We need a tracked firefighting robot: a remote-controlled, battery-driven carrier for a water monitor, so that crews can stay out of tunnels, warehouses and fuel depots. Fire brigades buy these by public tender, check every figure on delivery, and then look after the machines in their own workshops for years. Reckon on 100 a year.

A fire engine feeds it 40 L/s at 10 bar through two hoses with 80 mm snap couplings (GB 12514.3, 76 mm shank, 82 mm barb), and it has to keep working if one hose is shut or bursts. The monitor has to fit a DN80 PN16 flange (eight M16 on a 160 mm circle), and brigades want a G1/2 outlet for a valve they stock, because the robot has to protect itself from radiant heat. We need a 55 m jet that can be turned to fog from a distance, aimed 40° to each side and from level to 75° up. It must hold its aim if the power fails, and the robot mustn't tip while firing. Keep it within 1.05 m wide, 1.5 m long, 1.2 m high without aerials, and 350 kg. It should do 1 m/s, climb 30° loading ramps and 120 mm steps, and pull 2.4 kN of hose for a minute. It runs on 48 V for 2.5 hours at a mean 1.1 kW. Everything on top is IP65, and the hull stands in 200 mm of water. The operator must see all round, ahead, astern and along the jet, and be warned of gas. The stop button must work without software, and a dead robot must be easy to tow or crane out.

We cut, fold, weld, machine and assemble in house. Around us are the usual foundries, forges, moulders, extruders, gear cutters, platers, rubber firms and electronics houses.

---

## What the jet does to a light robot

At 10 bar, 40 L/s through a 950 mm² gap leaves at 42 m/s, so the recoil is 40 kg/s × 42 m/s = 1.7 kN. The robot weighs about 297 kg, or 2.9 kN. The recoil therefore sizes the chassis more than the driving does.

I put the barrel's pivot 543 mm above the floor. With the barrel at its lowest, 3.3° down, the recoil line passes 593 mm above the rear idler's contact, which gives 1.01 kN m backwards. The weight, with its centre an estimated 445 mm ahead of that contact, resists with 1.30 kN m. The 30 kg battery lies well aft, since the monitor stands near the bow.

## Keeping the recoil off the aiming gears

The simple monitor is an elbow, a joint and another elbow. That puts the barrel 76 + 86 + 16 + 76 = 254 mm beside the slew axis, and the recoil would twist the slew joint with 430 N m. Instead, a curved pipe carries the water out and round, and the elevation joint brings it back to the middle. The jet's line then crosses both axes, and the gears carry only weight and friction.

The loop is a 304 sand casting, 88.9 mm outside with a 5 mm wall. Its five bends run into each other at angles that no stock elbow has. Between the first and last bend it lies in one plane, where the mould parts.

Both joints use the same housing, sleeve, bronze wheel and worm. A 4.5 N m gear motor through 55:1 at 30% gives 74 N m, and 66 rpm becomes 7.2°/s. About 11 kg of barrel and water at 0.2 m needs 22 N m, and the seals take some of the rest. A spur gear would need a brake to hold its aim. The single-start worm, with a lead angle of 4.6°, holds without one, and a handwheel on its other end aims a dead monitor. Water pressure on the 88 mm seal bore pushes each joint apart with 6.1 kN, so one bearing is a four-point type and the other floats.

## Jet and fog from one nozzle

A fixed conical baffle makes the ring gap. A sleeve slides 25 mm over the aluminium body, driven by a 500 N screw actuator. Drawn back, it lets the cone run through 24 rubber teeth, which break about half of it into fog. Pushed forward, its bore straightens the water into a jet. A threaded ring lets the nozzle be clamped with its camera on top.

## Two hoses, either of which may fail

Each inlet has its own check flap, so a burst hose doesn't empty the other. The narrowest bore, 57 mm, passes 20 L/s at 7.8 m/s. The two inlets meet in a cast Y that swivels 10° each way in the main pipe. Pressure pushes its plug out with 7.9 kN, which a pin and two screws hold. A cock under the main pipe drains what the flaps shut in.

## Tracks that reach the step first

A driving wheel on the floor with this tread radius, 112.5 mm, would meet a 120 mm step above its own axis. I raise the sprocket to 204 mm instead. At 120 mm height the tread leads the hull by 38 mm, helped by a sloped edge under the bow.

Each 1 kW motor gives 72 N m at the sprocket, and 144 for a minute. On a 95.5 mm cord radius, both tracks pull 1.5 kN without end and 3.0 kN for a minute. A 30° ramp takes 1.46 kN before rolling losses, so it uses the short-time rating. A skid turn at a grip of 0.7 takes about 0.5 kN a track, against 0.75 continuous. At 125 rpm and 0.6 m a turn, the speed is 1.25 m/s.

The sprocket shaft is 42CrMo4 in two 6207 bearings of its own, so track tension stays out of the gearbox. A 3 kN belt force, 73.5 mm outside the outer bearing's centre, bends the 35 mm shaft to 52 MPa.

Rigid wheels would be lighter, but they would put the load on whichever one meets the rubble. Each side has two sprung arms with two-wheel bogies, and a sprung idler. The front springs are the stiffest: 166 N/mm, 4.1 kN at full bump and 549 MPa of plain shear in 10 mm wire. The coil's curvature makes that about 710, so the fatigue life is still to be worked out; the wire drawn is a static-duty grade, and may have to become VDSiCr. The plates and swing arms that carry them are laser-cut S355, since 100 robots a year don't pay for forging dies.

## A hull that stands in water

The hull is a welded 304 box: a folded belly, two sides and a rim. The deck has four flat faces, and the folds between them can't be trusted to a thin gasket. It lies on 6 mm closed-cell sponge, which 30 screws draw down to 4 mm spacers. A membrane vent lets the hull breathe. No air blows through, so the motor controllers are bolted to the walls.

## Power, stop and cables

The 48 V, 60 Ah pack feeds a fuse, an isolator with a breaker, and a contactor. The stop button has two contacts. One drops the contactor and the brake relay; the other cuts the supply to both brakes and both controllers' enable inputs. Either one closes the brakes without software. Two spare pins in the charging socket take 24 V from the fire engine and free the brakes for towing.

Cables leave the hull through sealed sockets, or through the sealed necks of lamps, camera and aerials, and cross the monitor's joints in free loops. In the open they are silicone, and on the monitor, which faces the fire, they are sleeved too.

## Building and mending it

Hull first, then drives, complete track units and tracks, then battery and electronics, then the deck. The monitor is built onto its pipework on the bench and bolted down as one. The outer arm covers come off for tensioning. The inner ones can't beside the hull, so each has a plugged key hole. With the inlets off, a cover on the rear slope opens to the service plug, fuse, breakers and contactor.

## The brief, line by line

- **Width:** met, 931 mm of 1,050 over the arm covers.
- **Length:** met, 1,350 mm of 1,500 with the barrel lowest and the sleeve forward.
- **Height:** met, about 1,075 mm of 1,200 at the spray cap.
- **Mass:** met as drawn, with about 297 kg against 350; to be weighed. The larger battery called for below makes it 303, which leaves 47 kg for explosion-proof electrics.
- **Flow:** to be tested. 42 m/s takes 8.9 bar at the gap, which leaves 1.1 bar for the losses on the way there. These are yet to be added up; if they are greater, the ring gap must be widened. The 55 m throw and the fog are to be tested too; I expect about 65 m.
- **Aim:** met as drawn, 43.3° each way and -3.3° to 83.3°. Against tipping, the lower limit is no lower than that, so it reaches level only if the hull leans back no further than estimated; the lean is to be measured. Holding without power is to be tested under vibration.
- **Tipping:** met by calculation on level ground, with about 23% in hand at the motor's lowest aim, once the springs have let the hull lean back by an estimated 3.3°. Without help from the hoses, a level jet needs a grip of 0.58, so on mud the robot may slide. At 5° down the recoil line would pass at 619 mm and leave 18%, which is too thin. So the motor's lower limit is 3.3° down, where the leaning hull fires level and the line passes at 593 mm, which makes it 1.18 × 619 / 593 = 1.23, or 23%. A stop at 7° down would let the handwheel bring the line to 647 mm, which leaves 1.18 × 619 / 647 = 1.13, or 13%. The stop therefore lies only 1° beyond the motor's limit, where the line passes at 608 mm and 1.18 × 619 / 608 = 1.20 leaves 20%. A ramp can use up even the 23%, and at 7.2°/s the barrel can't rise in time to catch a robot that tips or slides. So the fire engine must shut the water before a ramp, and the inclinometer on the controller board stops the tracks if the hull tilts while firing. On mud the barrel must be 30° up before the water comes, which needs a grip of 1.47 / (2.91 + 0.85) = 0.39, and nobody may stand behind the robot.
- **Speed:** met, 1.25 m/s against 1.
- **Ramp:** met for a minute at a time, where the grip is 0.58 or more; a long 30° climb would overheat the drives.
- **Step:** the geometry fits; to be tested.
- **Hose pull:** the drives give it for a minute, but it needs a grip of 0.82, which means dry concrete. To be tested. Even 350 kg would need 2.4 / 3.43 = 0.70, so I ask the buyer: is dry concrete enough?
- **Running time:** missed with an aged or cold pack. A new one, drained flat, gives 2.88 kWh / 1.1 kW = 2.6 h. To last at 80% capacity it must grow to 2.5 × 1.1 / 0.8 = 3.44 kWh, or 72 Ah, about 6 kg more; its room and the cold are to be worked out.
- **Sealing:** to be tested, on top and with the hull in 200 mm of water. The detector, alarm, probe, status lamp, pressure sensor and spray valve are ordered to IP65.
- **Heat:** six 3 mm jets on the G1/2 outlet make a water curtain; to be tested. The valve shuts when the power fails, which leaves a dead robot bare, so it must become one that opens at rest.
- **Couplings and flange:** drawn to the sizes given. Try a real hose before release.
- **One hose lost:** the flaps keep the water in; flow through a single hose is to be tested. All 40 L/s would pass its 57 mm bore at 15.7 m/s, with four times the losses there, so it will give less: how much does the buyer need?
- **Remote control:** drawn with a data and a video radio. Their reach in tunnels is to be tested, once the buyer says how far it must be.
- **Sight and gas:** met with four cameras and a detector. The spray head hides a narrow strip ahead from the upper camera, and the curved pipe, about 20 mm below its lens, hides near ground; both are left to the bow camera, whose view is to be tried. The rest of the robot isn't rated for explosive air. In a fuel depot it could ignite the gas, so that use is missed: its electrics must be made explosion-proof, at a weight and cost to be worked out. Neither this change, the larger battery nor the spray valve that opens at rest is in the model below yet, and the explosion-proofing holds up release.
- **Stop:** met by the two contacts.
- **Recovery:** the two tow eyes bear 200 kg each, together more than the robot weighs, and the brake pins free the tracks; the drag is to be tested. Craning is to be tested. The stern eyes lie right under the inlets, where a snagged sling could drop the robot, so they only tow. The rear lifting eyes stand on the side rails, ahead of the inlets and 124 mm behind the centre of the weight. With the bow eyes 399 mm ahead of it, the rear two carry 297 × 399 / 523 = 227 kg, or 113 kg each, and with one bow sling slack, one of them carries half the robot, 149 kg. Each eye is good for 200 kg, which is enough if the slings lean less than 40° from upright, or 29° should the robot grow to 350 kg. Led straight to one hook, the left rear sling would rub on the gas detector, so a spreading frame 600 mm wide comes with the robot. It must also be at least 523 mm long, to lead the bow slings straight up: leaning back, they would rub on the head lamps, which stand close behind the bow eyes. The frame is still to be drawn. The right bow eye lies under the monitor's curved pipe, so the monitor must first be turned fully left by its handwheel; whether the slings then clear it, and the lamps, is to be tried.

The worst trade-off is the battery. It comes out only from above, after the inlets, pedestal, water line and deck. That stays open: I have yet to ask the buyer whether workshops can live with it, or the deck, pedestal and water line must make way for a battery hatch.

design.py (build123d, millimetres) builds the pieces and their assembly, and ends with product, the parts list, where each made piece names the folder of its shop programs. Its other words: bodies: what moves as one, the first standing still; joins: how the copies of a body hold; joints: a tree, each at 0 in the pose drawn; stops: copies that meet at the end of a range; loops: pins that close a linkage; couples: gears, screws, belts and cables; rolls: how it runs on the floor; springs: their two ends; order: each copy with the way it comes from, and how far; show: about six seconds of the product at work; along: threaded on before the wire is fixed; yearly: how many are made in a year; spec: the ratings, loads, sizes and flows of such a product; drives: what moves each axis; tools: tool points with their payload; harnesses: wires and cables with their ends, holds and runs, cut to length. Part 1 of 5:

FILE: design.py
"""Tracked firefighting robot with a 40 L/s water monitor. x is to its right, y forward from the rear plate, z up."""

import math
from collections import defaultdict, namedtuple

from build123d import *


# A turned piece: its outside and its bore as steps along z from `start`, each (diameter, length) or (from, to, length).
Round = namedtuple("Round", "outside inside start threads", defaults=((), 0, ()))
Thread = namedtuple("Thread", "male d pitch start end")
EDGE = 0.5  # lead-in chamfer on turned ends, shoulders and bores
SHARP = 1  # a step this short gets no chamfer: the loaded flank of a circlip's groove
PITCH = {3: 0.5, 4: 0.7, 5: 0.8, 6: 1, 8: 1.25, 10: 1.5, 12: 1.75, 16: 2}
CLEAR = {3: 3.4, 4: 4.5, 5: 5.5, 6: 6.6, 8: 9, 10: 11, 12: 13, 16: 18}
DRAFT, CAST_FILLET = 1.5, 3  # of the sand castings
SLIP = 0.3  # play of a laser-cut hole on the spigot that it takes
G_HALF, G_HALF_PITCH = 20.96, 1.814  # G1/2 pipe thread
G_QUARTER, G_QUARTER_PITCH = 13.16, 1.337  # G1/4 pipe thread
SEALING_RINGS = {"G1/4": (18, 13.3), "M16": (22, 16.2), "M22": (28, 22.2), "M30": (38, 30.2)}  # under the shoulder of each unit that passes through the hull

# ---- Hull
HULL_W, HULL_L, BELLY_Z, BOW_CHINE = 500, 865, 113, 50
SIDE_T, BELLY_T, DECK_T, GASKET_T, RIM_T = 5, 4, 4, 2, 6
DECK_Z, FOREDECK_Z = 390, 298
DECK_LINE = [(-4, 319), (262, DECK_Z), (560, DECK_Z), (665, FOREDECK_Z), (HULL_L, FOREDECK_Z)]
DECK_BEND = 21  # radius at the middle of the gasket
RIM_W = 30
GASKET_SQUEEZE = 0.4
SEATED = GASKET_T - GASKET_SQUEEZE
RIM_GASKET_T, RIM_SPACER = 6, (12, 6.4, 4)  # closed-cell EPDM sponge; each screw draws the deck onto a spacer, which squeezes it by a third
RIM_TOP = DECK_T + RIM_SPACER[2]
RIM_DROP = RIM_TOP + RIM_T
ROOM_W = HULL_W - 2 * SIDE_T
RAIL_X, CROSS_RAILS = (HULL_W - RIM_W) / 2, (10.5, HULL_L - RIM_W / 2)
STERN_Y, STERN_COVER = 126, (HULL_W, 269, DECK_T)  # the plate on the rear slope lifts by hand
STERN_HATCH = (440, 208)  # under it, to the battery's service plug, the fuse, the breakers and the contactor
STERN_FRONT = 2 * STERN_Y - CROSS_RAILS[0]
CROSS_SCREWS, SIDE_SCREWS = (47, 141), (CROSS_RAILS[0], STERN_Y, STERN_FRONT, 285, 370, 455, 540, 580, 645, 690, 770)  # one close to each side of each fold
STERN_SCREWS = [(s * x, STERN_FRONT) for s in (-1, 1) for x in CROSS_SCREWS]  # along its other three edges the cover shares the deck's screws
DECK_SCREWS = [(s * x, y) for s in (-1, 1) for x, y in [(x, y) for x in CROSS_SCREWS for y in CROSS_RAILS] + [(RAIL_X, y) for y in SIDE_SCREWS]]
BOW_EYES, REAR_EYES = ([(s * RAIL_X, y) for s in (-1, 1)] for y in (CROSS_RAILS[1], 327.5))  # they lift the robot: 35 kg on each at the bow, 113 kg on each rear one, ahead of the inlets
EYE_BOSS = Round([(14, RIM_T), (18, RIM_SPACER[2])], [(8, RIM_DROP - DECK_T)], -RIM_DROP, [Thread(False, 8, PITCH[8], -DECK_T, -RIM_DROP)])
BILGE_AT, LIMBER = (690, 125), (30, 8)  # a drain plug low in each side, and notches that let water through the bulkheads
VENT_AT = (180, 520)
TOW_EYES = [(s * 230, 185) for s in (-1, 1)]
TOW_BOSS, EYE_NECK = Round([(16, BELLY_T), (24, 20)]), 13  # blind, so that the hull stays tight
HATCH_Y, HATCH, HATCH_COVER = 613, (300, 68), (340, 108, 4)  # in the deck's front slope, to the plugs along the boards' front edge
HATCH_SCREWS = [(s * x, t * 44) for s in (-1, 1) for t in (-1, 1) for x in (60, 160)]
DISH_AT = (96, 236)
DISH_RIM, DISH_FLOOR, DISH_DEPTH, DISH_T, DISH_BEND, DISH_HOLE = 124, 70, 22, 2, 6, 30
SONARS = [(s * 65, 225) for s in (-1, 1)]
HULL_BOSS = Round([(20, SIDE_T), (36, 33)], start=-SIDE_T)
DRIVE_PAD, DRIVE_PAD_T, DRIVE_PAD_CORNER, DRIVE_PAD_BORE = 130, 15, 28, 84
DECK_PAD, DECK_PAD_SPAN = (120, 30, 10), 90
BATTERY, BATTERY_Y, MAT_T, BATTERY_PLAY, POLE_H = (360, 266, 160), 221, 3, 2, 30  # well aft, against the monitor's weight
SERVICE_PLUG, SERVICE_AT = (28, 44, 36), (-152, -78)  # pulled out, it parts the pack's cells, and every lead is dead
BATTERY_STOP, BATTERY_PAD, PAD_SQUEEZE = (40, 4), (240, 30, 8), 2.5  # foam strips under the clamp take up the pack's tolerance
FLOOR_Z = BELLY_Z + BELLY_T
BATTERY_TOP = FLOOR_Z + MAT_T + BATTERY[2]
BULKHEAD_TOP = BATTERY_TOP + BATTERY_PAD[2] - PAD_SQUEEZE
BULKHEAD_Y, BULKHEAD_LIP, BULKHEAD_T = BATTERY[1] / 2 + BATTERY_PLAY, 34, 5
CLAMP, CLAMP_SCREWS = (250, 334, 5), (200, 318)
TRAY, TRAY_Y, TRAY_MOUNTS = (432, 150, 4), 525, (412, 120)
LEDGE, LEDGE_Z, MOUNT_H = (49, 150, 5), 265, 15
TRAY_Z = LEDGE_Z + MOUNT_H + TRAY[2]
CLAMP_Z = BULKHEAD_TOP + CLAMP[2]

# ---- Track units. Places are (y, z); w runs outward from the middle of the track.
TRACK_X, TRACK_W, TRACK_LINKS = 360, 150, 38  # its cord runs 2280 round the wheels, 600 to a turn of the sprocket
BELT_T, TREAD_H, TREAD_BLOCK = 10, 12, 30
LUG_W, LUG_H, LUG_ROOT, LUG_TIP, LUG_GAP = 36, 18, 40, 22, 18  # two rows of guide lugs flank the sprocket
BAR_H, BAR_ROOT, BAR_TIP = 12, 22, 14  # the steel-cored drive bars between them
SPROCKET_AT, SPROCKET_R, SPROCKET_TEETH, SPROCKET_T = (785, 204), 90.5, 10, 16  # at a 140 step the tread leads the hull by 35
IDLER_R, IDLER_T, IDLER_PCD = 110, 20, 90
IDLER_AT, IDLER_PIVOT = (6, TREAD_H + BELT_T + IDLER_R), (165, 184)
WHEEL_R, GROOVE_W, TYRE_FLANK = 50, 40, 2
ROLLER_R, ROLLERS = 40, [(245, 302), (350, 316)]
WHEEL_Z = TREAD_H + BELT_T + WHEEL_R
BOGIE_AXLES, BOGIE_RISE = (-84, 32), 63  # inner and outer wheel from the pin, which stands well out against tipping
BOGIE_UP, BOGIE_DOWN = 5, 18  # degrees that its outer wheel rises and falls against the arm
BOGIE_STOP, BOGIE_STOP_AT, HORN_R, HORN_AT = Round([(18, 110)], (), -55), 34, 12, 30  # a pin in the arm between two horns
UNIT_Y, SWING_HALF, SWING_Z = 486, 62, 185  # the two swing arms mirror about UNIT_Y
SWING_TIP, SWING_EAR = (120, WHEEL_Z + BOGIE_RISE - SWING_Z), (118, 7)  # from the arm's pivot
SHOCK_OPEN, SHOCK_STROKE, SHOCK_SAG, SHOCK_EYE_W, SHOCK_SEAT = 135, 21, 5, 22, 22.5  # the robot's weight closes each by SHOCK_SAG
SHOCK_L = SHOCK_OPEN - SHOCK_SAG
SHOCK_PIN, EAR_R = Round([(8, 10.2), (6.25, 2.8), (9.98, 35), (16, 7)], (), -48), 13  # ISO 7379
Spring = namedtuple("Spring", "wire outside coils free seat")  # coils: the working ones, between two closed and ground ends; seat: across the shock's spring seats
SHOCK_SPRINGS = {"Front": Spring(10, 62, 4.25, 94, 62), "Rear": Spring(6, 44, 6, 91, 46), "Idler": Spring(8.5, 50, 5.25, 91, 50)}  # stiff at both ends of the robot, against the jet's recoil
SPRING_FITTED, END_COIL_GAP = SHOCK_L - 2 * SHOCK_SEAT, 0.3
SPIGOT_H, SPIGOT_PLAY = 4, 1  # a spigot on each seat centres the spring, clear of the shock's tube
SWING_SHOCK_ANGLE, IDLER_SHOCK_ANGLE = 34, -6
LEVER_L, LEVER_ANGLE, LEVER_KNEE = 70, 111, (41, 15)
PLATE_T, PLATE_GAP, CHEEK_GAP = 6, 142, SHOCK_EYE_W + 0.8
TWIN_POST, IDLER_POST = (UNIT_Y, 280), (292, 262)
UNIT_BOLTS = [(236, 196), (UNIT_Y, 146), (UNIT_Y, 232)]
NOSE_BOLT = (652, 260)  # through the side plate alone
GUARD_OUTLINE = [(118, 155, 25), (400, 113, 60), (618, 140, 25), (632, 272, 25), (388, 317, 20), (352, 276, 20), (292, 286, 30), (215, 272, 30), (160, 296, 15), (122, 280, 15)]
SIDE_PLATE_OUTLINE = GUARD_OUTLINE[:3] + [(686, 276, 22), (355, 342, 30), (232, 325, 30), (122, 270, 25)]
ARM_L, ARM_R, ARM_T, ARM_W, ARM_BEVEL = 240, 40, 22, 80.5, 6  # inside its cover
ARM_COVER_R, ARM_COVER_EDGE, ARM_COVER_T = 47, 12, 3
KEY_HOLE, HOLE_PLUG = 8, Round([(8.2, 5)], (), -5)  # the inner covers can't come off beside the hull: a key reaches the tension screw through this
ARM_SCREWS, COUNTERSINK = [(32 + 40 * k, 0) for k in range(3)], 9  # M4, flush
ARM_ANGLE = math.degrees(math.atan2(IDLER_AT[1] - IDLER_PIVOT[1], IDLER_AT[0] - IDLER_PIVOT[0]))
ARM_SLOT, TENSION_SEAT, TENSION_SCREW_L = (130, 196), 244, 100  # slid right in, the idler leaves 73 of slack: the lugs need 50 to cross it
ARM_POCKET, ARM_POCKET_AT, ARM_POCKET_DEPTH = (92, 22, 9), (76, 19), 16
WHEEL_BEARING, DRIVE_BEARING, JOINT_BEARING, WORM_BEARING = (20, 47, 14), (35, 72, 17), (90, 115, 13), (15, 32, 9)  # 6204, 6207, 6818, 6002
SEAL_W, AXLE_COLLAR = 7, (25, 50)
WHEEL_SEAT = [(46.98, 21.3), (42, 1)]  # 47 N7 for a 6204 and its seal, with 0.3 behind the outer ring; the inner ring slides on a g6 axle
WHEEL_BORE = [*WHEEL_SEAT, (28, 47.4), *WHEEL_SEAT[::-1]]
WHEEL_HUB = Round([(84, 26), (36, GROOVE_W), (84, 26)], WHEEL_BORE, -46)  # on a bump the sprocket dips into the first wheel's groove
IDLER_HUB = Round([(70, 26), (110, GROOVE_W), (70, 26)], [WHEEL_SEAT[0], (42, 49.4), WHEEL_SEAT[0]], -46)
RETURN_ROLLER = Round([(2 * ROLLER_R, 26), (40, GROOVE_W), (2 * ROLLER_R, 26)], WHEEL_BORE, -46)
WASHER = (30, 13, 6)  # DIN 7349 M12
STUD_END = [(12, 17.5), (9.4, 3)]  # M12 with its relief
WHEEL_AXLE = Round([*STUD_END, (19.99, 23.5), AXLE_COLLAR, (19.99, 23.5), *STUD_END[::-1]], (), -69, [Thread(True, 12, 1.75, s * 69, s * 51.5) for s in (-1, 1)])
BOGIE_PIN = Round([*STUD_END, (19.94, 98), *STUD_END[::-1]], (), -69.5, [Thread(True, 12, 1.75, s * 69.5, s * 52) for s in (-1, 1)])
ROLLER_AXLE = Round([*STUD_END, (19.99, 51.5), AXLE_COLLAR, (19.99, 23.5), *STUD_END[::-1]], (), -97, [Thread(True, 12, 1.75, -97, -79.5), Thread(True, 12, 1.75, 69, 51.5)])
IDLER_AXLE = Round([(19.9, 60), (19.9, 19.99, 1), (19.99, 16), AXLE_COLLAR, (19.99, 16), (19.99, 19.9, 1), (19.9, 60)], (), -102)
WHEEL_SPACER, ROLLER_SPACER, IDLER_SPACER = (Round([(28, n)], [(20.2, n)]) for n in (10, 32, 41.5))  # the seals run on them
SPACER_FACE = AXLE_COLLAR[1] / 2 + WHEEL_BEARING[2] + WHEEL_SPACER.outside[0][1]
IDLER_SHAFT = Round([(29.98, 22), (29.94, 9.2), (36, 141.6), (29.94, 9.2), (29.98, 22)], (), -102)
IDLER_BUSH = Round([(38.08, PLATE_T), (46, 3.3)], [(30.1, PLATE_T + 3.3)])  # its bore closes by 0.06 as it is pressed in
SWING_BUSH = Round([(25.04, 13.5), (30, 2.5)], [(20, 16)], -13.5)
SWING_HUB, BOGIE_HUB = (Round([(36, n)], [(25, n)], -n / 2) for n in (136.6, 92.6))
SWING_GREASE_AT, BOGIE_GREASE_AT = 50, 27  # a nipple fills the room between each pair of bushes
PIVOT_PIN, ANCHOR_POST = (Round([(15, 5.5), (d, PLATE_GAP), (15, 5.5)], (), -76.5) for d in (19.94, 25))
SPACER_TUBE = Round([(18, 5), (24, PLATE_GAP), (18, 5)], [(13, PLATE_GAP + 10)], -76)

# ---- Track drives, along z from the hull's outer face
DRIVE_HOUSING = Round([(83.85, 7.5), (79.2, 4), (83.85, 8), (130, 12), (88, 50)],  # both outer rings slide in a 72 H7 bore, between a DIN 472 circlip and the shoulder
                      [(72.02, 3.8), (72.02, SHARP), (75, 2.65), (72.02, 57.15), (64, 0.9), (44, 2), (52, 14)], -19.5)
DRIVE_CLIP_AT, DRIVE_BEARINGS_AT, DRIVE_SEALS_AT, DRIVE_O_RING_AT = -14.6, (-12, 28), (48, 55), -10
DRIVE_HOLE, DRIVE_LEAD_IN = 88, (1.2, 30)  # the O-ring passes clear through the hull's side, and enters the pad by a chamfer of this width and angle
DRIVE_SHAFT = Round([(29.98, 73), (35.01, 22), (42, 23), (35.01, 17), (35.01, 34.95, 1), (34.95, 19), (29.98, 89)], (), -90)  # the first shoulder stands clear of the gearbox, whose output floats on its key
SPROCKET_HUB = Round([(52, 37), (56, SPROCKET_T), (66, 6), (52, 31)], [(30, 90)], -45)
END_WASHER = Round([(46, 5)], [(13, 5)])
DRIVE_PCD, GEARBOX_SCREWS, MOTOR_SCREWS = 108, 96, 92
DRIVE_KEY, ARM_KEY, JOINT_KEY = (8, 7, 56), (8, 7, 20), (6, 6, 20)  # DIN 6885 A
KEY_DEPTH = {8: 4, 6: 3.5, 3: 1.8}
ARM_KEY_AT = 10.5
DRIVE_KEYS_AT = (-55, TRACK_X - HULL_W / 2)
GEARBOX_NECK, GEARBOX_AXIS, MOTOR_L, BRAKE_D, BRAKE_L, ENCODER_L = 90, 62, 150, 105, 43, 24

# ---- Pipework
PIPE_D, PIPE_WALL, PIPE_Z = 88.9, 3, 455  # DN80
SHORT_BEND = 76.2  # DN80 butt-weld elbow
BRANCH_D, BRANCH_L, STEM_L, CAST_WALL, WELD_BEVEL = 78, 85, 100, 6, 1.5
JUNCTION_Y, SPLAY, INLET_ROLL, SWIVEL = 97, 60, 8, 10
SENSOR_BOSS, SENSOR_DROP = 26, 52
BRANCH_BLEND, BOSS_BLEND = 15, 3
SENSOR_SEAL = (19, 12.2, GASKET_T)
SOCKET_Y, LOCK_AT, LOCK_SLOT_W, LOCK_FLOOR = 250, 24, 12.2, 44
INLET_PLUG = Round([(PIPE_D, 14), (PIPE_D, 104, 26), (104, 12.8), (102.9, 33.2), (99.9, 9), (95.1, 4), (99.9, 8)], [(76, 107)], JUNCTION_Y + STEM_L - SOCKET_Y)
INLET_SOCKET = Round([(112, 124, 10), (124, 54), (124, PIPE_D, 14), (PIPE_D, 12)], [(106, 103, 4), (103, 30), (103, 100, 5), (100, 16), (80, 35)])  # the O-ring passes clear under the lock screws' holes
LOCK_PIN = Round([(12, 6), (16, 7.5), (13.6, 2.5), (22, 6), (10, 50)], (), LOCK_FLOOR + 2, [Thread(True, 16, 1.5, 52, 59.5)])
LOCK_PIN_FLATS = (19, 62, 6)  # for a spanner: across, from, length
LOCK_SCREW = Round([(12, 6), (16, 11)], (), LOCK_PIN.start)  # one on each side: 10 bar pushes the plug out with 7.9 kN
LOCK_ANGLES = (0, 90, -90)
INLET_SPUD = Round([(BRANCH_D, 12), (90, 4), (77, 13), (80, 12), (75.9, 6.5), (72.7, 2.7), (75.9, 2.3)], [(66, 52.5)], BRANCH_L, [Thread(True, 80, 2, 126, 114)])
INLET_BODY = Round([(100, 106, 2), (106, 25), (106, 92, 5), (92, 10), (99, 28), (96, 4), (99, 44), (104, 14)],
                   [(81, 10), (80, 12), (81, 4.5), (78, 76, 1.5), (76, 7), (82, 75), (86, 4), (85, 13), (87, 5)], 103,
                   [Thread(False, 80, 2, 113, 125), Thread(False, 85, 2, 230, 217)])
SPUD_SEAL_AT, INLET_LOCK_AT = 133.85, 109  # the body seals anywhere in its last turn, and two set screws lock it with the flap's hinge on top
INLET_PLUG_SEAT, INLET_PLUG_AT, PLUG_FACE_D = 48.4, 159, 20  # a vent plug above and a drain plug below
FLAP_SEAT = Round([(66, 5.5), (85, 10.5), (82.1, 4), (94, 52)], [(57, 20), (57, 65, 18), (77, 4.5), (76, 14), (76.1, 15.5)], 215,  # screwed home metal to metal
                  [Thread(True, 85, 2, 220.5, 231), Thread(False, 76, 2, 271.5, 257.5)])
FLAP_SEAT_FLATS = (85, 238, 15)
SHANK_D, BARB_D = 76, 82  # male snap (Machino) coupling for an 80 mm hose: GB 12514.3, size 80
HOSE_COUPLING = Round([(73, 4.5), (76, 13), (73, 4), (SHANK_D, 60.5), (BARB_D, 10), (BARB_D, 78, 8)], [(65, 100)], 253, [Thread(True, 76, 2, 257.5, 270.5)])
RELEASE_RING, RELEASE_TRAVEL = Round([(100, 12), (BARB_D, 20), (BARB_D, 78, 2)], [(SHANK_D + SLIP, 34)], 287), 14  # pushed up to the barb, it lifts the hose's claws
COUPLING_HOLE, COUPLING_HOLE_AT = (6, 3), 294  # for a hook spanner; the release ring uncovers them
FLAP_D, FLAP_T, FACING_T, FLAP_HINGE, FLAP_OPEN = 64, 4, 2, (34, 205), 82
FLAP_PIN, FLAP_PLUG_SEAT, FLAP_PLUG_TAP = Round([(4, 55)], (), -27.5), 33.6, 7.5  # the pin lies between two sealed plugs
FLAP_KNUCKLE = Round([(8, 30)], [(4.2, 30)], -15)
SADDLE_Y, SADDLE_T, SADDLE_FOOT, FOOT_EDGE = 430, 6, 46, 14
LEG_X, LEG_T, LEG_FOOT, LEG_TOP = 92, 6, 54, 38
WEB_T, WEB_GAP, WEB_NOTCH = 4, 15, (104, 115)  # braces the legs against a snagged hose
DRAIN_Y = 635  # a cock under the main pipe empties what the flaps shut in
DRAIN_SOCKET = Round([(17.9, PIPE_WALL), (22, 14)], [(G_QUARTER, 17)], PIPE_D / 2 - PIPE_WALL, [Thread(False, G_QUARTER, G_QUARTER_PITCH, PIPE_D / 2 + 14, PIPE_D / 2 - PIPE_WALL)])
BALL_VALVE_MINI_D = 13.157  # thread, major diameter
BALL_VALVE_MINI_BORE = 8  # bore
BALL_VALVE_MINI_L = 42  # length, end to end
BALL_VALVE_MINI_DEEP = 9  # depth of the female thread
BALL_VALVE_MINI_MALE = 9  # length of the male thread
BALL_VALVE_MINI_AF = 20  # both hexagons, across flats
BALL_VALVE_MINI_BALL = 11.2  # ball diameter
BALL_VALVE_MINI_STEM = 5  # stem diameter
BALL_VALVE_MINI_H = 27  # from the pipe's axis to the handle's top
BALL_VALVE_MINI_REACH = 24  # length of the T handle

# ---- Monitor. Both worm joints lie along z from the face of their flange, with the worm along x.
SLEW_Y, SLEW, ELEVATION = 735, -11, 40
JOINT_TRAVEL, ELEVATION_MID, OVERTRAVEL = 43.3, 40, 1  # each way from the middle of the range, and on from there to the hard stops
FLANGE_T, FLANGE_PCD, JOINT_L, JOINT_PCD = 16, 160, 86, 125.5  # DN80 PN16 bolt circle
PIPE_FLANGE = Round([(PIPE_D, 100, 8), (200, FLANGE_T)], [(80, 14.5), (96, 7.5), (96, 98, 2)])
SWIVEL_BORE = [(88, 14.5), (88, 91, 1.5), (109, 8.7)]  # two greased O-rings run in it, squeezed 12%
JOINT_SPIGOT, JOINT_CLIP_AT = (114.98, 13.7), 10.8  # the spigot stays 0.3 off the floating bearing's outer ring, and the circlip 0.2 off its inner ring
WEEP_D, WEEP_Z, WEEP_ANGLE, WEEP_R = 4, 6.5, 45, 53  # lets out what seeps past the O-rings, below circlip and bearings; in the elevation joint it points down
MONITOR_BASE = Round([(95.9, 2.5), (91.1, 4), (95.9, 2.5), (200, FLANGE_T), JOINT_SPIGOT], [(76, 14), *SWIVEL_BORE], -25)
JOINT_FLANGE = Round([(PIPE_D, 106, 5), (138, 11), JOINT_SPIGOT], [(76, 5), *SWIVEL_BORE], -FLANGE_T)
SLEEVE_D = 89.98  # 90 g6: both bearings and the wheel slide on by hand
JOINT_SLEEVE = Round([(87.7, 2), (82.7, 4), (87.7, 2), (82.7, 4), (87.7, 3.3), (SLEEVE_D, 4.5), (SLEEVE_D, SHARP), (86.5, 3.2), (SLEEVE_D, 54), (97, 2.5), (94, 3), (97, 3), (PIPE_D, 9.5)],
                     [(76, 88), (76, PIPE_D - 2 * PIPE_WALL, 8)], -10)  # DIN 471 groove
HOUSING_D, HOUSING_H, HOUSING_LIP, LIP_RELIEF, LIP_BORE = 136, 76, 8, 108, 97.5
JOINT_SEAT, THRUST_SEAT = 115.03, 114.98  # 115 G7, and N7 for the thrust bearing's own width only
WORM_SEAT, HOUSING_TAP_L = 32.02, 14  # 32 H7: both outer rings slide
JOINT_SCREW_PITCH, JOINT_SCREW_GAP = 50, 220  # degrees; the gap in the ring clocks the joint, and lies where the loop would hide a screw
MODULE, WHEEL_TEETH, WORM_D, WORM_L, BACKLASH = 2, 55, 25, 40, 0.2
WORM_Y, WORM_Z, BOSS_D, BOSS_HALF, CAP_PCD = -(MODULE * WHEEL_TEETH + WORM_D) / 2, 41, 60, 58, 50
CAP_D, BOSS_FACE_D, BOSS_STOCK, HOUSING_STOCK = 58, 64, 3, 2.5
LEAD = math.pi * MODULE
LEAD_ANGLE = math.degrees(math.atan(MODULE / WORM_D))
WHEEL_FACE = 16
WORM_WHEEL = Round([(99, 6), (MODULE * (WHEEL_TEETH + 2), WHEEL_FACE), (99, 6)], [(90.03, 28)], -14)
WORM = Round([(12, 70), (15.01, 25), (19.5, 25), (WORM_D + 2 * MODULE, WORM_L), (19.5, 25), (15.01, 21)], (), -140)
MOTOR_ADAPTER = Round([(31.92, 4), (CAP_D, 14)], [(27, 2), (20, 13), (25.1, 3)], -4)
WORM_CAP = Round([(31.92, 3.4), (CAP_D, 10)], [(27, 1.4), (18, 5), (26, 7)], -3.4)
WORM_SHIM = (31.8, 27, 0.5)  # under the cap, peeled at assembly until the worm has 0.05 to 0.1 of end play
HANDWHEEL_D, HANDWHEEL_AT, HANDWHEEL_PIN, GEAR_MOTOR_PCD, GEAR_MOTOR_L = 130, 131, 116, 32, 131
MOTOR_KEY, MOTOR_KEY_AT, WORM_BORE, WORM_KEYWAY_L = (3, 3, 14), 13.5, (8, 20), 15  # DIN 6885 A; the gear motor's shaft slides in the worm, and takes none of its thrust
STOP_LUG_W, STOP_LUG_T = 24, 6
STOP_ANGLE = JOINT_TRAVEL + OVERTRAVEL + math.degrees(math.asin((STOP_LUG_W + 10) / JOINT_PCD))
BASE_Z = PIPE_Z + SHORT_BEND + 8 + 2 * FLANGE_T
LOOP_END = Vector(SHORT_BEND + JOINT_L + FLANGE_T, 160, -114)  # at the elevation joint's flange, from the top of the slew joint
LOOP_WALL, LOOP_LEAN, LOOP_STUB = 5, 27, 4  # between its first and last bend the loop lies in one plane, which leans back
LOOP_RISE, LOOP_CORNERS, LOOP_RETURN = 27, [(13, 103), (285, 165), (259, -74)], 32  # where the tangents of its bends meet: up the slew axis, (x, z), and out along the elevation axis
LOOP_LUGS, LOOP_LUG, TIE_HOLE = (0.2, 0.45, 0.65, 0.8), (18, 12), 5  # along its front; each takes a cable tie
MAST_AT = 0.32  # along the loop, at its crown
SPRAY_NIPPLE = Round([(23.9, 27), (18, 3), (G_HALF, 11)], [(13, 41)], 40, [Thread(True, G_HALF, G_HALF_PITCH, 81, 70)])
VALVE_Z, VALVE_L = 67, 112
SPRAY_BODY = Round([(G_HALF, 10), (18, 3), (30, 48, 12), (48, 16), (44, 46), (44, 38, 6), (38, 18), (13, 3), (16, 9)], (), -13,
                   [Thread(True, G_HALF, G_HALF_PITCH, -13, -3), Thread(True, 16, 1.5, 110, 101)])
SPRAY_CAP = Round([(68, 29.5)], [(62, 46, 10), (18, 16, 1), (16, 18.5)], 88, [Thread(False, 16, 1.5, 117.5, 99)])
SPRAY_BORE, SPRAY_JETS, SPRAY_JET_D, SPRAY_JET_Z = 12, 6, 3, 90
SPRAY_BODY_FLATS, SPRAY_CAP_HOLE_AT = (41, 32, 18), 108

# ---- Nozzle, along z from the end of the barrel's elbow
NOZZLE_SPUD = Round([(PIPE_D, 20), (96, 5), (89.8, 13)], [(76, 38)])
SWIVEL_NUT = Round([(112, 28)], [(89.3, 7), (101, 5), (100, 16)], 13, [Thread(False, 100, 2, 41, 25)])  # clamps the nozzle to the spud with its camera on top
SPANNER_HOLE, SPANNER_HOLE_AT = (5, 4), 17
GUIDE_RING, GUIDE_RINGS_AT, SLEEVE_SEAL_AT = (87.95, 83, 9.5), (133.1, 188.1), 182  # the sleeve slides on these and clears the body
NOZZLE_BODY = Round([(100, 13), (97, 4.5), (104, 60.5), (87.6, 30), (83, 9.7), (87.6, 37.3), (82.7, 4), (87.6, 4), (83, 9.7), (87.6, 2.3)],
                    [(90, 14.6), (84.3, 12), (72, 118.4), (72, 64, 20), (64, 6), (64, 72, 4)], 25, [Thread(True, 100, 2, 25, 38)])
NOZZLE_FLAT, NOZZLE_FLAT_FROM, NOZZLE_SCREWS, NOZZLE_TAP_L = 49, 52, (64, 84), 8
SPIDER_Z, SPIDER_T, SPIDER_VANES, VANE_W = 39.6, 12, 4, 8  # it holds the 3.2 kN on the baffle
BAFFLE_STEM = Round([(10, 22), (7.8, 2.5), (16, 136.2), (7.8, 2.5), (10, 15)], (), 27.1, [Thread(True, 10, 1.5, 27.1, 49.1), Thread(True, 10, 1.5, 205.3, 190.3)])
STEM_FLATS, BAFFLE_PIN_PCD = (13, 58, 14), 20  # for a spanner and a face spanner
# The ring gap of 950 mm2 passes 40 L/s at 10 bar, as a cone 50 degrees off the axis. With the sleeve drawn back it runs through the shaper's teeth,
# which break half of it into fog; as the sleeve goes forward, its flare narrows the cone and its bore straightens it.
BAFFLE, BAFFLE_TAP_L = Round([(22, 66, 15.4), (66, 5), (66, 30, 14)], (), 187.8), 21
PUSH_Z, SLEEVE_STROKE = 154, 25
PATTERN_SLEEVE = Round([(96, 25), (110, 24), (134, 6), (130, 40), (108, 9)], [(90, 88, 3), (88, 93), (88, 102, 8)], 105)
SHAPER_D, SHAPER_Z, SHAPER_L, SHAPER_FLUTES = 176, 160, 50, 12
FOG_TEETH, FOG_PCD, FOG_TOOTH = 24, 120, (10, 6, 14)  # root, tip, height
ACTUATOR_R, PUSH_T, PUSH_SCREWS = 72, 4, [(s * 15, -59) for s in (-1, 1)]
AIM_R, AIM_SCREWS = 97, (160, 190)
BRACKET_W, BRACKET_T = 40, 5

# ---- Upper works
PEDESTAL_W, PEDESTAL_L, PEDESTAL_H, PEDESTAL_Y = 268, 186, 266, 388
PEDESTAL_T, PEDESTAL_TOP_T, PANEL_T, PEDESTAL_LIP = 4, 4, 2, 30
PANEL_SCREWS = [(s * 115, z) for s in (-1, 1) for z in (25, 127, 229)]
FOOT_SCREW_X, FOOT_SCREW_Y = 152, (-60, 60)
REAR_ARCH, FRONT_ARCH = 70, 50
REAR_CAMERA_AT, BEACON_AT = (0, 232), (84, 208)
DETECTOR_Z, DETECTOR_SCREWS = 168, 136
SENSOR_BOX, SENSOR_BOX_TOP, BOX_SCREWS = (66, 150, 136), 148, [(-55, 40), (55, 110)]
BOX_STANDOFF_H = SENSOR_BOX[0] - PANEL_T
PROBE_AT, ALARM_GROMMET_AT, ALARM_X = (-45, 95), (0, 85), 40
PTZ_D, PTZ_FOOT, PTZ_SEAM, PTZ_SHELL, PTZ_AXIS, PTZ_SLOT, PTZ_PCD = 125, 25, 58, 76, 187, 72, 150
WHIPS, WHIP_PCD, WHIP_FOOT, WHIP_H = [(s * 199, 300) for s in (-1, 1)], 44, 44, 118
LAMPS, BOW_CAMERA_AT = [(s * 195, 818) for s in (-1, 1)], (0, 818)
ISOLATOR_AT, STOP_AT, GAUGE_AT, GAUGE_CUT, GAUGE_BEZEL = (0, 56), (165, 85), (-158, 100), (92, 44), (114, 60, 6)
PRESSURE_SOCKET_AT, DECK_SOCKETS = (190, 170), {"motors": (-170, 505), "signals": (-200, 475), "camera": (-185, 435)}
PEDESTAL_SOCKET_AT = (88, 385)
JUNCTION_BOX, JUNCTION_BOX_AT = (50, 100, 40), (-178, 735)

# ---- Electrics in the hull
CONTROLLER, CONTROLLER_AT, CONTROLLER_STUDS = (140, 100, 40), (260, 210), (166, 76)
CLAMP_UNITS = {"Fuse holder": ([(-108, 215)], 84), "Converter breaker": ([(-72, 215)], 84), "Contactor": ([(-10, 215)], 62), "Drive breaker": ([(72, 215), (108, 215)], 84),
               "Converter": ([(20, 335)], 84), "Data radio": ([(-85, 330)], 84)}  # places, and span of two screws
BREAKER = (26, 70, 30)
VIDEO_AT, VIDEO_SCREWS = (150, 525), 114
BOARDS = {"Controller board": ((5, 525), (150, 110)), "Monitor board": ((-140, 525), (90, 110))}
BOARD_T, BOARD_INSET, STANDOFF_H = 1.6, 5, 8
TIE_MOUNT = (19, 19, 5)
BAND_T, BANDS = 0.6, {"Flange band": (200, 13), "Pipe band": (PIPE_D + 0.1, 9), "Nozzle band": (SWIVEL_NUT.outside[0][0], 6)}  # round the pipe, and round the cables


# ======== Sketch and feature helpers

X, Y, Z = Vector(1, 0, 0), Vector(0, 1, 0), Vector(0, 0, 1)
ON = (Align.CENTER, Align.CENTER, Align.MIN)
UNDER = (Align.CENTER, Align.CENTER, Align.MAX)
CUT = Mode.SUBTRACT
FLIP = Rot(180, 0, 0)


def frame(origin, z=Z, x=None):
    return Plane(origin, x_dir=x, z_dir=z).location


def polar(r, angle, about=(0, 0)):
    return about[0] + r * math.cos(math.radians(angle)), about[1] + r * math.sin(math.radians(angle))


def end_of(turned):
    return turned.start + sum(step[-1] for step in turned.outside)


def contour(steps, start, way):
    """(r, z) along the outside (way 1) or the bore (way -1), with a chamfer on each square edge that stands out."""
    points, z = [], start
    for k, (*ds, length) in enumerate(steps):
        r0, r1 = ds[0] / 2, ds[-1] / 2
        before = way * (r0 - steps[k - 1][-2] / 2) if k else math.inf
        after = way * (r1 - steps[k + 1][0] / 2) if k + 1 < len(steps) else math.inf
        square = r0 == r1 and length > 3 * EDGE
        points += [(r0 - way * EDGE, z), (r0, z + EDGE)] if square and before > 2 * EDGE else [(r0, z)]
        z += length
        points += [(r1, z - EDGE), (r1 - way * EDGE, z)] if square and after > 2 * EDGE else [(r1, z)]
    return [p for p, q in zip(points, points[1:] + [None]) if p != q]


def half_section(turned):
    bore = contour(turned.inside, turned.start, -1) or [(0, turned.start), (0, end_of(turned))]
    return Face(Wire.make_polygon([(r, 0, z) for r, z in contour(turned.outside, turned.start, 1) + bore[::-1]]))


def outline(corners):
    """A face through corners (x, y) or (x, y, radius)."""
    edges, spans = [], []
    for before, corner, after in zip(corners[-1:] + corners[:-1], corners, corners[1:] + corners[:1]):
        p = Vector(corner[:2])
        if len(corner) == 2:
            spans.append((p, p))
            continue
        a, b = (Vector(before[:2]) - p).normalized(), (Vector(after[:2]) - p).normalized()
        half = math.acos(a.dot(b)) / 2
        reach = corner[2] / math.tan(half)
        spans.append((p + a * reach, p + b * reach))
        edges.append(Edge.make_three_point_arc(p + a * reach, p + (a + b).normalized() * corner[2] * (1 / math.sin(half) - 1), p + b * reach))
    edges += [Edge.make_line(a[1], b[0]) for a, b in zip(spans, spans[1:] + spans[:1]) if (a[1] - b[0]).length > 1e-6]
    face = Face(Wire(edges))
    return face if face.normal_at().Z > 0 else -face


def parallel(line, gap, radius, about):
    """Corners that run `gap` to the right of a line whose bends have `radius` at the distance `about`."""
    ways = [(Vector(b) - Vector(a)).normalized() for a, b in zip(line, line[1:])]
    corners = []
    for point, a, b in zip(line, ways[:1] + ways, ways + ways[-1:]):
        p = Vector(point) + (a + b).cross(Z) * (gap / (1 + a.dot(b)))
        corners.append((p.X, p.Y) if a is b else (p.X, p.Y, radius + math.copysign(1, a.cross(b).Z) * (gap - about)))
    return corners


def folded(line, t, inner=None):
    """The section of a sheet that lies to the right of a line."""
    radius = (inner or 1.5 * t) + t / 2
    return outline(parallel(line, 0, radius, t / 2) + parallel(line, t, radius, t / 2)[::-1])


def under_deck(depth):
    return parallel(DECK_LINE, depth, DECK_BEND, RIM_TOP - RIM_GASKET_T / 2)


def on_deck(x, y, depth=0):
    (y0, z0), (y1, z1) = next(pair for pair in zip(DECK_LINE, DECK_LINE[1:]) if y <= pair[1][0])
    return frame((x, y, z0 + (z1 - z0) * (y - y0) / (y1 - y0)), (0, z0 - z1, y1 - y0), X) * Pos(0, 0, -depth)


def on_stern(x, y, depth=0):
    return on_deck(x, y, depth - SEATED - STERN_COVER[2])


def along_stern(points):
    """Places on the rear slope, as they lie in the stern cover."""
    return [(x, (on_deck(0, STERN_Y).inverse() * on_deck(x, y)).position.Y) for x, y in points]


def wrap(circles, grow=0):
    """A taut line counter-clockwise round circles (centre, radius): (centre, radius, angle on, angle off) for each."""
    leave = [math.degrees(math.atan2(b[1] - a[1], b[0] - a[0]) - math.acos((ra - rb) / math.dist(a, b))) for (a, ra), (b, rb) in zip(circles, circles[1:] + circles[:1])]
    return [(c, r + grow, on, on + (off - on) % 360) for (c, r), on, off in zip(circles, leave[-1:] + leave[:-1], leave)]


def wrapped(circles, grow=0):
    arcs = [[polar(r, a, c) for a in (on, (on + off) / 2, off)] for c, r, on, off in wrap(circles, grow)]
    return Face(Wire([Edge.make_three_point_arc(*arc) for arc in arcs] + [Edge.make_line(a[2], b[0]) for a, b in zip(arcs, arcs[1:] + arcs[:1])]))


def grid(across, along):
    return [(i * across / 2, j * along / 2) for i in (-1, 1) for j in (-1, 1)]


def ring(pcd, count, first=0):
    return [polar(pcd / 2, first + k * 360 / count) for k in range(count)]


def spots(place, points, z=0):
    return [place * Pos(x, y, z) for x, y in points]


def pierce(points, d):
    """Round holes in the sketch."""
    with Locations(*points):
        Circle(d / 2, mode=CUT)


def drill(places, d, depth):
    """Holes down from each place."""
    with Locations(*places):
        Cylinder(d / 2, depth, align=UNDER, mode=CUT)


def tap(places, d, depth):
    """Blind tapped holes, drilled three pitches deeper."""
    drill(places, d, depth)
    drill(places, round(d - PITCH[d] + 0.01, 1), depth + 3 * PITCH[d])


def boss(places, d, height):
    with Locations(*places):
        Cylinder(d / 2, height, align=ON)


def block(places, size, corner=0, mode=Mode.ADD):
    """Blocks that stand on each place, with rounded upright corners."""
    face = outline([(i * size[0] / 2, j * size[1] / 2, corner)[:3 if corner else 2] for i, j in ((-1, -1), (1, -1), (1, 1), (-1, 1))])
    for place in places:
        extrude((place if isinstance(place, Location) else Pos(place)) * face, size[2], mode=mode)


def hexagon(place, flats, height, mode=Mode.ADD):
    extrude(place * outline(ring(flats / math.cos(math.pi / 6), 6)), height, mode=mode)


def spanner_flats(across, z, length):
    block([(s * across, 0, z) for s in (-1, 1)], (across, 2 * across, length), mode=CUT)


def radial(d, count, z, first=0):
    """Places round a diameter, each with its z pointing outward."""
    return [frame((x, y, z), (x, y, 0)) for x, y in ring(d, count, first)]


def key_seat(d, z, key):
    """Where a key lies in a shaft along z: on its +x side."""
    return frame((d / 2 - KEY_DEPTH[key[0]], 0, z), X, Z)


def key_face(key):
    return wrapped([((s * (key[2] - key[0]) / 2, 0), key[0] / 2) for s in (-1, 1)])


def keyway_top(d, key):
    return d / 2 - KEY_DEPTH[key[0]] + key[1] + 0.3


def keyway(d, key, length):
    Box(keyway_top(d, key), key[0], 2 * length, align=(Align.MIN, Align.CENTER, Align.CENTER), mode=CUT)


def plain_round(turned):
    with BuildPart() as piece:
        revolve(half_section(turned), Axis.Z)
    return piece.part


def plain_tube(outside, bore, length):
    with BuildPart() as tube:
        Cylinder(outside / 2, length, align=ON)
        Hole(bore / 2)
    return tube.part


# ======== Places worked out from the sizes

FIRST_WHEEL = (UNIT_Y + SWING_HALF + SWING_TIP[0] + BOGIE_AXLES[1], WHEEL_Z)
TRACK_PATH = [(SPROCKET_AT, SPROCKET_R), (ROLLERS[1], ROLLER_R), (ROLLERS[0], ROLLER_R), (IDLER_AT, IDLER_R), (FIRST_WHEEL, WHEEL_R)]
LEVER_EYE = polar(LEVER_L, LEVER_ANGLE, IDLER_PIVOT)
IDLER_ANCHOR = polar(SHOCK_L, IDLER_SHOCK_ANGLE, LEVER_EYE)
SWING_ANCHOR = polar(SHOCK_L, 180 - SWING_SHOCK_ANGLE, (SWING_HALF + SWING_EAR[0], SWING_Z + SWING_EAR[1]))  # from UNIT_Y
SWING_STOP = (SWING_TIP[0], SWING_TIP[1] + BOGIE_STOP_AT)
COVER_TIP = frame((ARM_L + ARM_COVER_R, 0, ARM_T / 2), X)
SWING_PIVOTS = [(UNIT_Y + way * SWING_HALF, SWING_Z) for way in (-1, 1)]
DECK_PADS = [on_deck(0, SADDLE_Y + SADDLE_FOOT - FOOT_EDGE)] + [on_deck(s * (LEG_X + LEG_FOOT - FOOT_EDGE), SLEW_Y) * Rot(0, 0, 90) for s in (-1, 1)]
PAD_HOLES = [(s * DECK_PAD_SPAN / 2, 0) for s in (-1, 1)]
PEDESTAL_FEET = [(s * FOOT_SCREW_X, PEDESTAL_Y + y) for s in (-1, 1) for y in FOOT_SCREW_Y]
JUNCTION_SCREWS = [(0, s * (JUNCTION_BOX[1] / 2 + 7)) for s in (-1, 1)]
JOINT_SCREWS, CAP_SCREWS = [polar(JOINT_PCD / 2, JOINT_SCREW_GAP + 180 + (k - 2.5) * JOINT_SCREW_PITCH) for k in range(6)], ring(CAP_PCD, 4, 45)
GEAR_MOTOR_SCREWS = ring(GEAR_MOTOR_PCD, 4, 45)
STOP_SCREWS = [polar(JOINT_PCD / 2, 90 + s * STOP_ANGLE) for s in (-1, 1)]
BOSS_ENDS = [frame((s * BOSS_HALF, WORM_Y, WORM_Z), X * s, -Y) for s in (1, -1)]  # motor, handwheel
KEYWAY_RUN_OUT = frame((WORM.outside[-1][0] / 2, 0, end_of(WORM) - WORM_KEYWAY_L - 1), X)
NIPPLE_SEAT = frame((0, WORM_Y - BOSS_D / 2, WORM_Z), -Y, X)
SHARED_SCREWS = [(x, y) for x, y in DECK_SCREWS if y <= STERN_FRONT]
FLAP_PLUGS = [frame((s * FLAP_PLUG_SEAT, *FLAP_HINGE), X * s) for s in (1, -1)]
INLET_LOCKS = [frame((s * INLET_BODY.outside[1][0] / 2, 0, INLET_LOCK_AT), X * s) for s in (1, -1)]
INLET_PLUGS = [frame((0, s * INLET_PLUG_SEAT, INLET_PLUG_AT), Y * s) for s in (1, -1)]
LEG_H = BASE_Z - 2 * FLANGE_T - FOREDECK_Z
MAIN_PIPE_Y = SOCKET_Y + end_of(INLET_SOCKET)

MAIN_PIPE_L = SLEW_Y - SHORT_BEND - MAIN_PIPE_Y


def pair(at, span):
    return [(at[0], at[1] + s * span / 2) for s in (-1, 1)]


def board_holes(name):
    return grid(*(side - 2 * BOARD_INSET for side in BOARDS[name][1]))


def stud_ring(x, y, z, angle, layer=0):
    """A ring terminal on an upright stud, whose wire leaves at `angle`."""
    return frame((x, y, z + layer), (*polar(1, angle), 0), Z), "ring M6"


def lead_under(depth):
    return frame((0, 0, -depth), -Z, Y), "lead"


# Sockets, studs and leads of the bought units, in each unit's own frame
SOCKET_H, SOCKETS = 6, {"XT90": (23, 12), "XT60": (17, 10), "XT30": (12, 7), "MR60": (21, 10), "Mini-Fit": (12, 8), "Micro-Fit": (10, 9), "JST": (19, 8), "M12": (14,), "SMA": (6,)}
GAUGE_SCREWS = grid(104, 48)
PLUS, MINUS = BATTERY_POLES = [(s * 152, 59, BATTERY[2] + POLE_H) for s in (-1, 1)]
FUSE_STUDS, CONTACTOR_STUDS = [(0, s * 25, BREAKER[2]) for s in (1, -1)], [(s * 15, 0, 44) for s in (-1, 1)]
PORTS = {
    "Battery": {"plus": stud_ring(*PLUS, 0), "left": stud_ring(*MINUS, -100), "right": stud_ring(*MINUS, -45, 1), "converter": stud_ring(*MINUS, 160, 2),
                "charge": (Pos(152, -95, BATTERY[2]), "XT60"), "gauge": (Pos(-152, -30, BATTERY[2]), "JST XH 4")},
    "Fuse holder": {"in": stud_ring(*FUSE_STUDS[0], 100), "out": stud_ring(*FUSE_STUDS[1], -90)},
    "Converter breaker": {"in": stud_ring(*FUSE_STUDS[1], 60), "out": stud_ring(*FUSE_STUDS[0], 50)},
    "Drive breaker": {"in": stud_ring(*FUSE_STUDS[0], 195), "far in": stud_ring(*FUSE_STUDS[0], 150), "out": stud_ring(*FUSE_STUDS[1], -90)},
    "Contactor": {"in": stud_ring(*CONTACTOR_STUDS[0], -60), "converter": stud_ring(*CONTACTOR_STUDS[0], 180, 1), "left": stud_ring(*CONTACTOR_STUDS[1], 20),
                  "right": stud_ring(*CONTACTOR_STUDS[1], 70, 1), "coil": (frame((15, 23, 24), Y, X), "JST XH 3")},
    "Isolator block": {name: (frame((s * 28, -8, -26), X * s, Y), "ferrule") for name, s in (("in", -1), ("out", 1))},
    "Converter": {"in": (Pos(30, -15, 30), "XT60"), "12 V": (Pos(-15, 20, 30), "XT30"), "24 V": (Pos(-42, 20, 30), "Mini-Fit 2x1"), "brakes": (Pos(12, 20, 30), "Mini-Fit 2x1")},
    "Motor controller": {"supply": (frame((-70, 0, 23), -X, Z), "XT90"), **{name: (frame((70, y, 23), X, Z), plug) for name, y, plug in (
        ("phases", -12, "MR60"), ("encoder", 12, "JST XH 6"), ("bus", 34, "JST XH 4"))}},
    "Data radio": {"aerial": (frame((-28, 10, 14), -X, Y), "SMA"), "data": (Pos(10, 15, 22), "JST XH 4")},
    "Video unit": {"aerial": (frame((25, -50, 18), -Y, X), "SMA"), "supply": (Pos(-25, 10, 26), "Micro-Fit 2x2"), "pedestal": (Pos(-15, -35, 26), "JST XH 5"),
                   "nozzle": (Pos(15, -10, 26), "JST PH 3"), "bow": (Pos(10, 25, 26), "JST XH 3")},
    "Junction box": {"slew": (Pos(12, -36, 40), "M12 12"), "elevation": (Pos(12, 0, 40), "M12 12"), "valve": (Pos(-12, -18, 40), "M12 3"), "sleeve": (Pos(12, 36, 40), "M12 4"),
                     "camera": (Pos(-12, 18, 40), "M12 5"), **{name: (frame((-25, y, 26), -X, Y), f"M12 {pins}") for name, y, pins in (("motors", -32, 4), ("signals", 0, 17), ("video", 32, 5))}},
    "Deck socket": {"lead": lead_under(12), **{name: (Pos(0, 0, 8), f"M12 {pins}") for name, pins in zip(("pressure", *DECK_SOCKETS), (3, 4, 17, 5))}},
    "Pedestal socket": {"lead": lead_under(12), "plug": (Pos(0, 0, 14), "M23 26")},
    "Stop contacts": {"lead": (frame((0, 20, -28), Y, X), "ferrule")},
    "Drive motor": {"lead": (frame((50, -30, -MOTOR_L), -Z, Y), "lead")},
    "Drive brake": {"lead": (frame((BRAKE_D / 2, 0, BRAKE_L - 8), X + Z, Y), "lead")},
    "Drive encoder": {"lead": (frame((25, 0, ENCODER_L - 8), X + Z, Y), "lead")},
    "Gear motor": {"lead": (frame((0, -19, 7 - GEAR_MOTOR_L), -Y, X), "lead")},
    "Spray valve": {"lead": (frame((0, -44, 34), -Y, X), "lead")},
    "Pattern actuator": {"lead": (frame((19, -ACTUATOR_R, 30), -Z, X), "lead")},
    "Pressure sensor": {"lead": (frame((11, 0, 24), X, Y), "lead")},
    **{piece: {"plug": (frame((0, 0, -depth), -Z, Y), plug)} for piece, depth, plug in (
        ("Camera foot", 4, "M12 8"), ("Gas detector", 4, "M12 4"), ("Rear camera", 12, "M8 4"), ("Status lamp", 22, "M8 3"), ("Alarm body", 10, "M8 4"), ("Climate probe", 12, "M8 4"))},
    **{piece: {"lead": lead_under(depth)} for piece, depth in {"Aiming camera": 36, "Whip base": 14, "Head lamp": 14, "Bow camera": 14, "Sonar": 40, "Charge gauge": 24, "Charge socket": 22}.items()},
}


def sockets(piece):
    for place, plug in PORTS[piece].values():
        size = SOCKETS.get(plug.split()[0], ())
        if len(size) == 1:
            boss([place], *size, SOCKET_H)
        elif size:
            block([place], (*size, SOCKET_H))


# ======== Hull


def make_belly():
    rear_top = DECK_LINE[0][1] - RIM_DROP + 0.6
    line = [(HULL_L, FOREDECK_Z - RIM_DROP), (HULL_L, BELLY_Z + BOW_CHINE), (HULL_L - BOW_CHINE, BELLY_Z), (0, BELLY_Z), (0, rear_top)]
    with BuildPart() as belly:
        extrude(Plane.YZ * folded(line, BELLY_T), ROOM_W / 2, both=True)
        drill([frame((DISH_AT[0], 0, DISH_AT[1]), -Y)], DISH_RIM, BELLY_T)
        drill([frame((x, 0, z), -Y) for x, z in TOW_EYES], TOW_BOSS.outside[0][0] + SLIP, BELLY_T)
        drill([frame((x, HULL_L, z), Y) for x, z in SONARS], 30 + SLIP, BELLY_T)
    return belly.part


def dish_line():
    """(r, z) along the dish's hollow face, from the socket's hole to the rim."""
    return [((DISH_HOLE + SLIP) / 2, 0), (DISH_FLOOR / 2, 0), (DISH_RIM / 2 - 0.65 * DISH_T, DISH_DEPTH)]


def make_socket_dish():
    with BuildPart() as dish:
        revolve(Plane.XZ * folded(dish_line(), DISH_T, DISH_BEND), Axis.Z)
    return dish.part


def make_hull_side():
    top, bend = under_deck(RIM_DROP), 2.5 * BELLY_T
    with BuildPart() as side:
        with BuildSketch():
            add(outline(top + [(HULL_L, BELLY_Z + BOW_CHINE, bend), (HULL_L - BOW_CHINE, BELLY_Z, bend), (top[0][0], BELLY_Z, bend)]))
            pierce([SPROCKET_AT], DRIVE_HOLE)
            pierce([BILGE_AT], G_QUARTER)
            pierce([polar(DRIVE_PCD / 2, a, SPROCKET_AT) for a in range(0, 360, 60)], CLEAR[8])
            pierce(UNIT_BOLTS + [NOSE_BOLT], HULL_BOSS.outside[0][0] + SLIP)
        extrude(amount=SIDE_T / 2, both=True)
    return side.part


def side_strip(top, t, hole, eye_hole):
    """A strip that follows the deck's folds, with a hole for each deck screw."""
    with BuildPart() as strip:
        extrude(Plane.YZ * outline(under_deck(top) + under_deck(top + t)[::-1]), RIM_W / 2, both=True)
        drill([on_deck(0, y, top) for y in SIDE_SCREWS], hole, t)
        drill([on_deck(0, eyes[0][1], top) for eyes in (BOW_EYES, REAR_EYES)], eye_hole, t)
    return strip.part


def cross_strip(t, hole):
    with BuildPart() as strip:
        Box(HULL_W - 2 * RIM_W, RIM_W, t, align=UNDER)
        drill([(s * x, 0) for s in (-1, 1) for x in CROSS_SCREWS], hole, t)
    return strip.part


def make_side_rail():
    return side_strip(RIM_TOP, RIM_T, 6, EYE_BOSS.outside[0][0] + SLIP)


def make_cross_rail():
    return cross_strip(RIM_T, 6)


def make_side_gasket():
    return side_strip(RIM_TOP - RIM_GASKET_T, RIM_GASKET_T, RIM_SPACER[0] + SLIP, EYE_BOSS.outside[1][0] + SLIP)


def make_cross_gasket():
    return cross_strip(RIM_GASKET_T, RIM_SPACER[0] + SLIP)


def make_whip_gasket():
    with BuildPart() as gasket:
        with BuildSketch():
            RectangleRounded(WHIP_FOOT, WHIP_FOOT, 5)
            pierce([(0, 0)], 16)
            pierce(ring(WHIP_PCD, 4, 45), CLEAR[4])
        extrude(amount=GASKET_T)
    return gasket.part


def make_gauge_gasket():
    with BuildPart() as gasket:
        with BuildSketch():
            RectangleRounded(*GAUGE_BEZEL[:2], 4)
            RectangleRounded(*GAUGE_CUT, 1, mode=CUT)
            pierce(GAUGE_SCREWS, CLEAR[3])
        extrude(amount=GASKET_T)
    return gasket.part
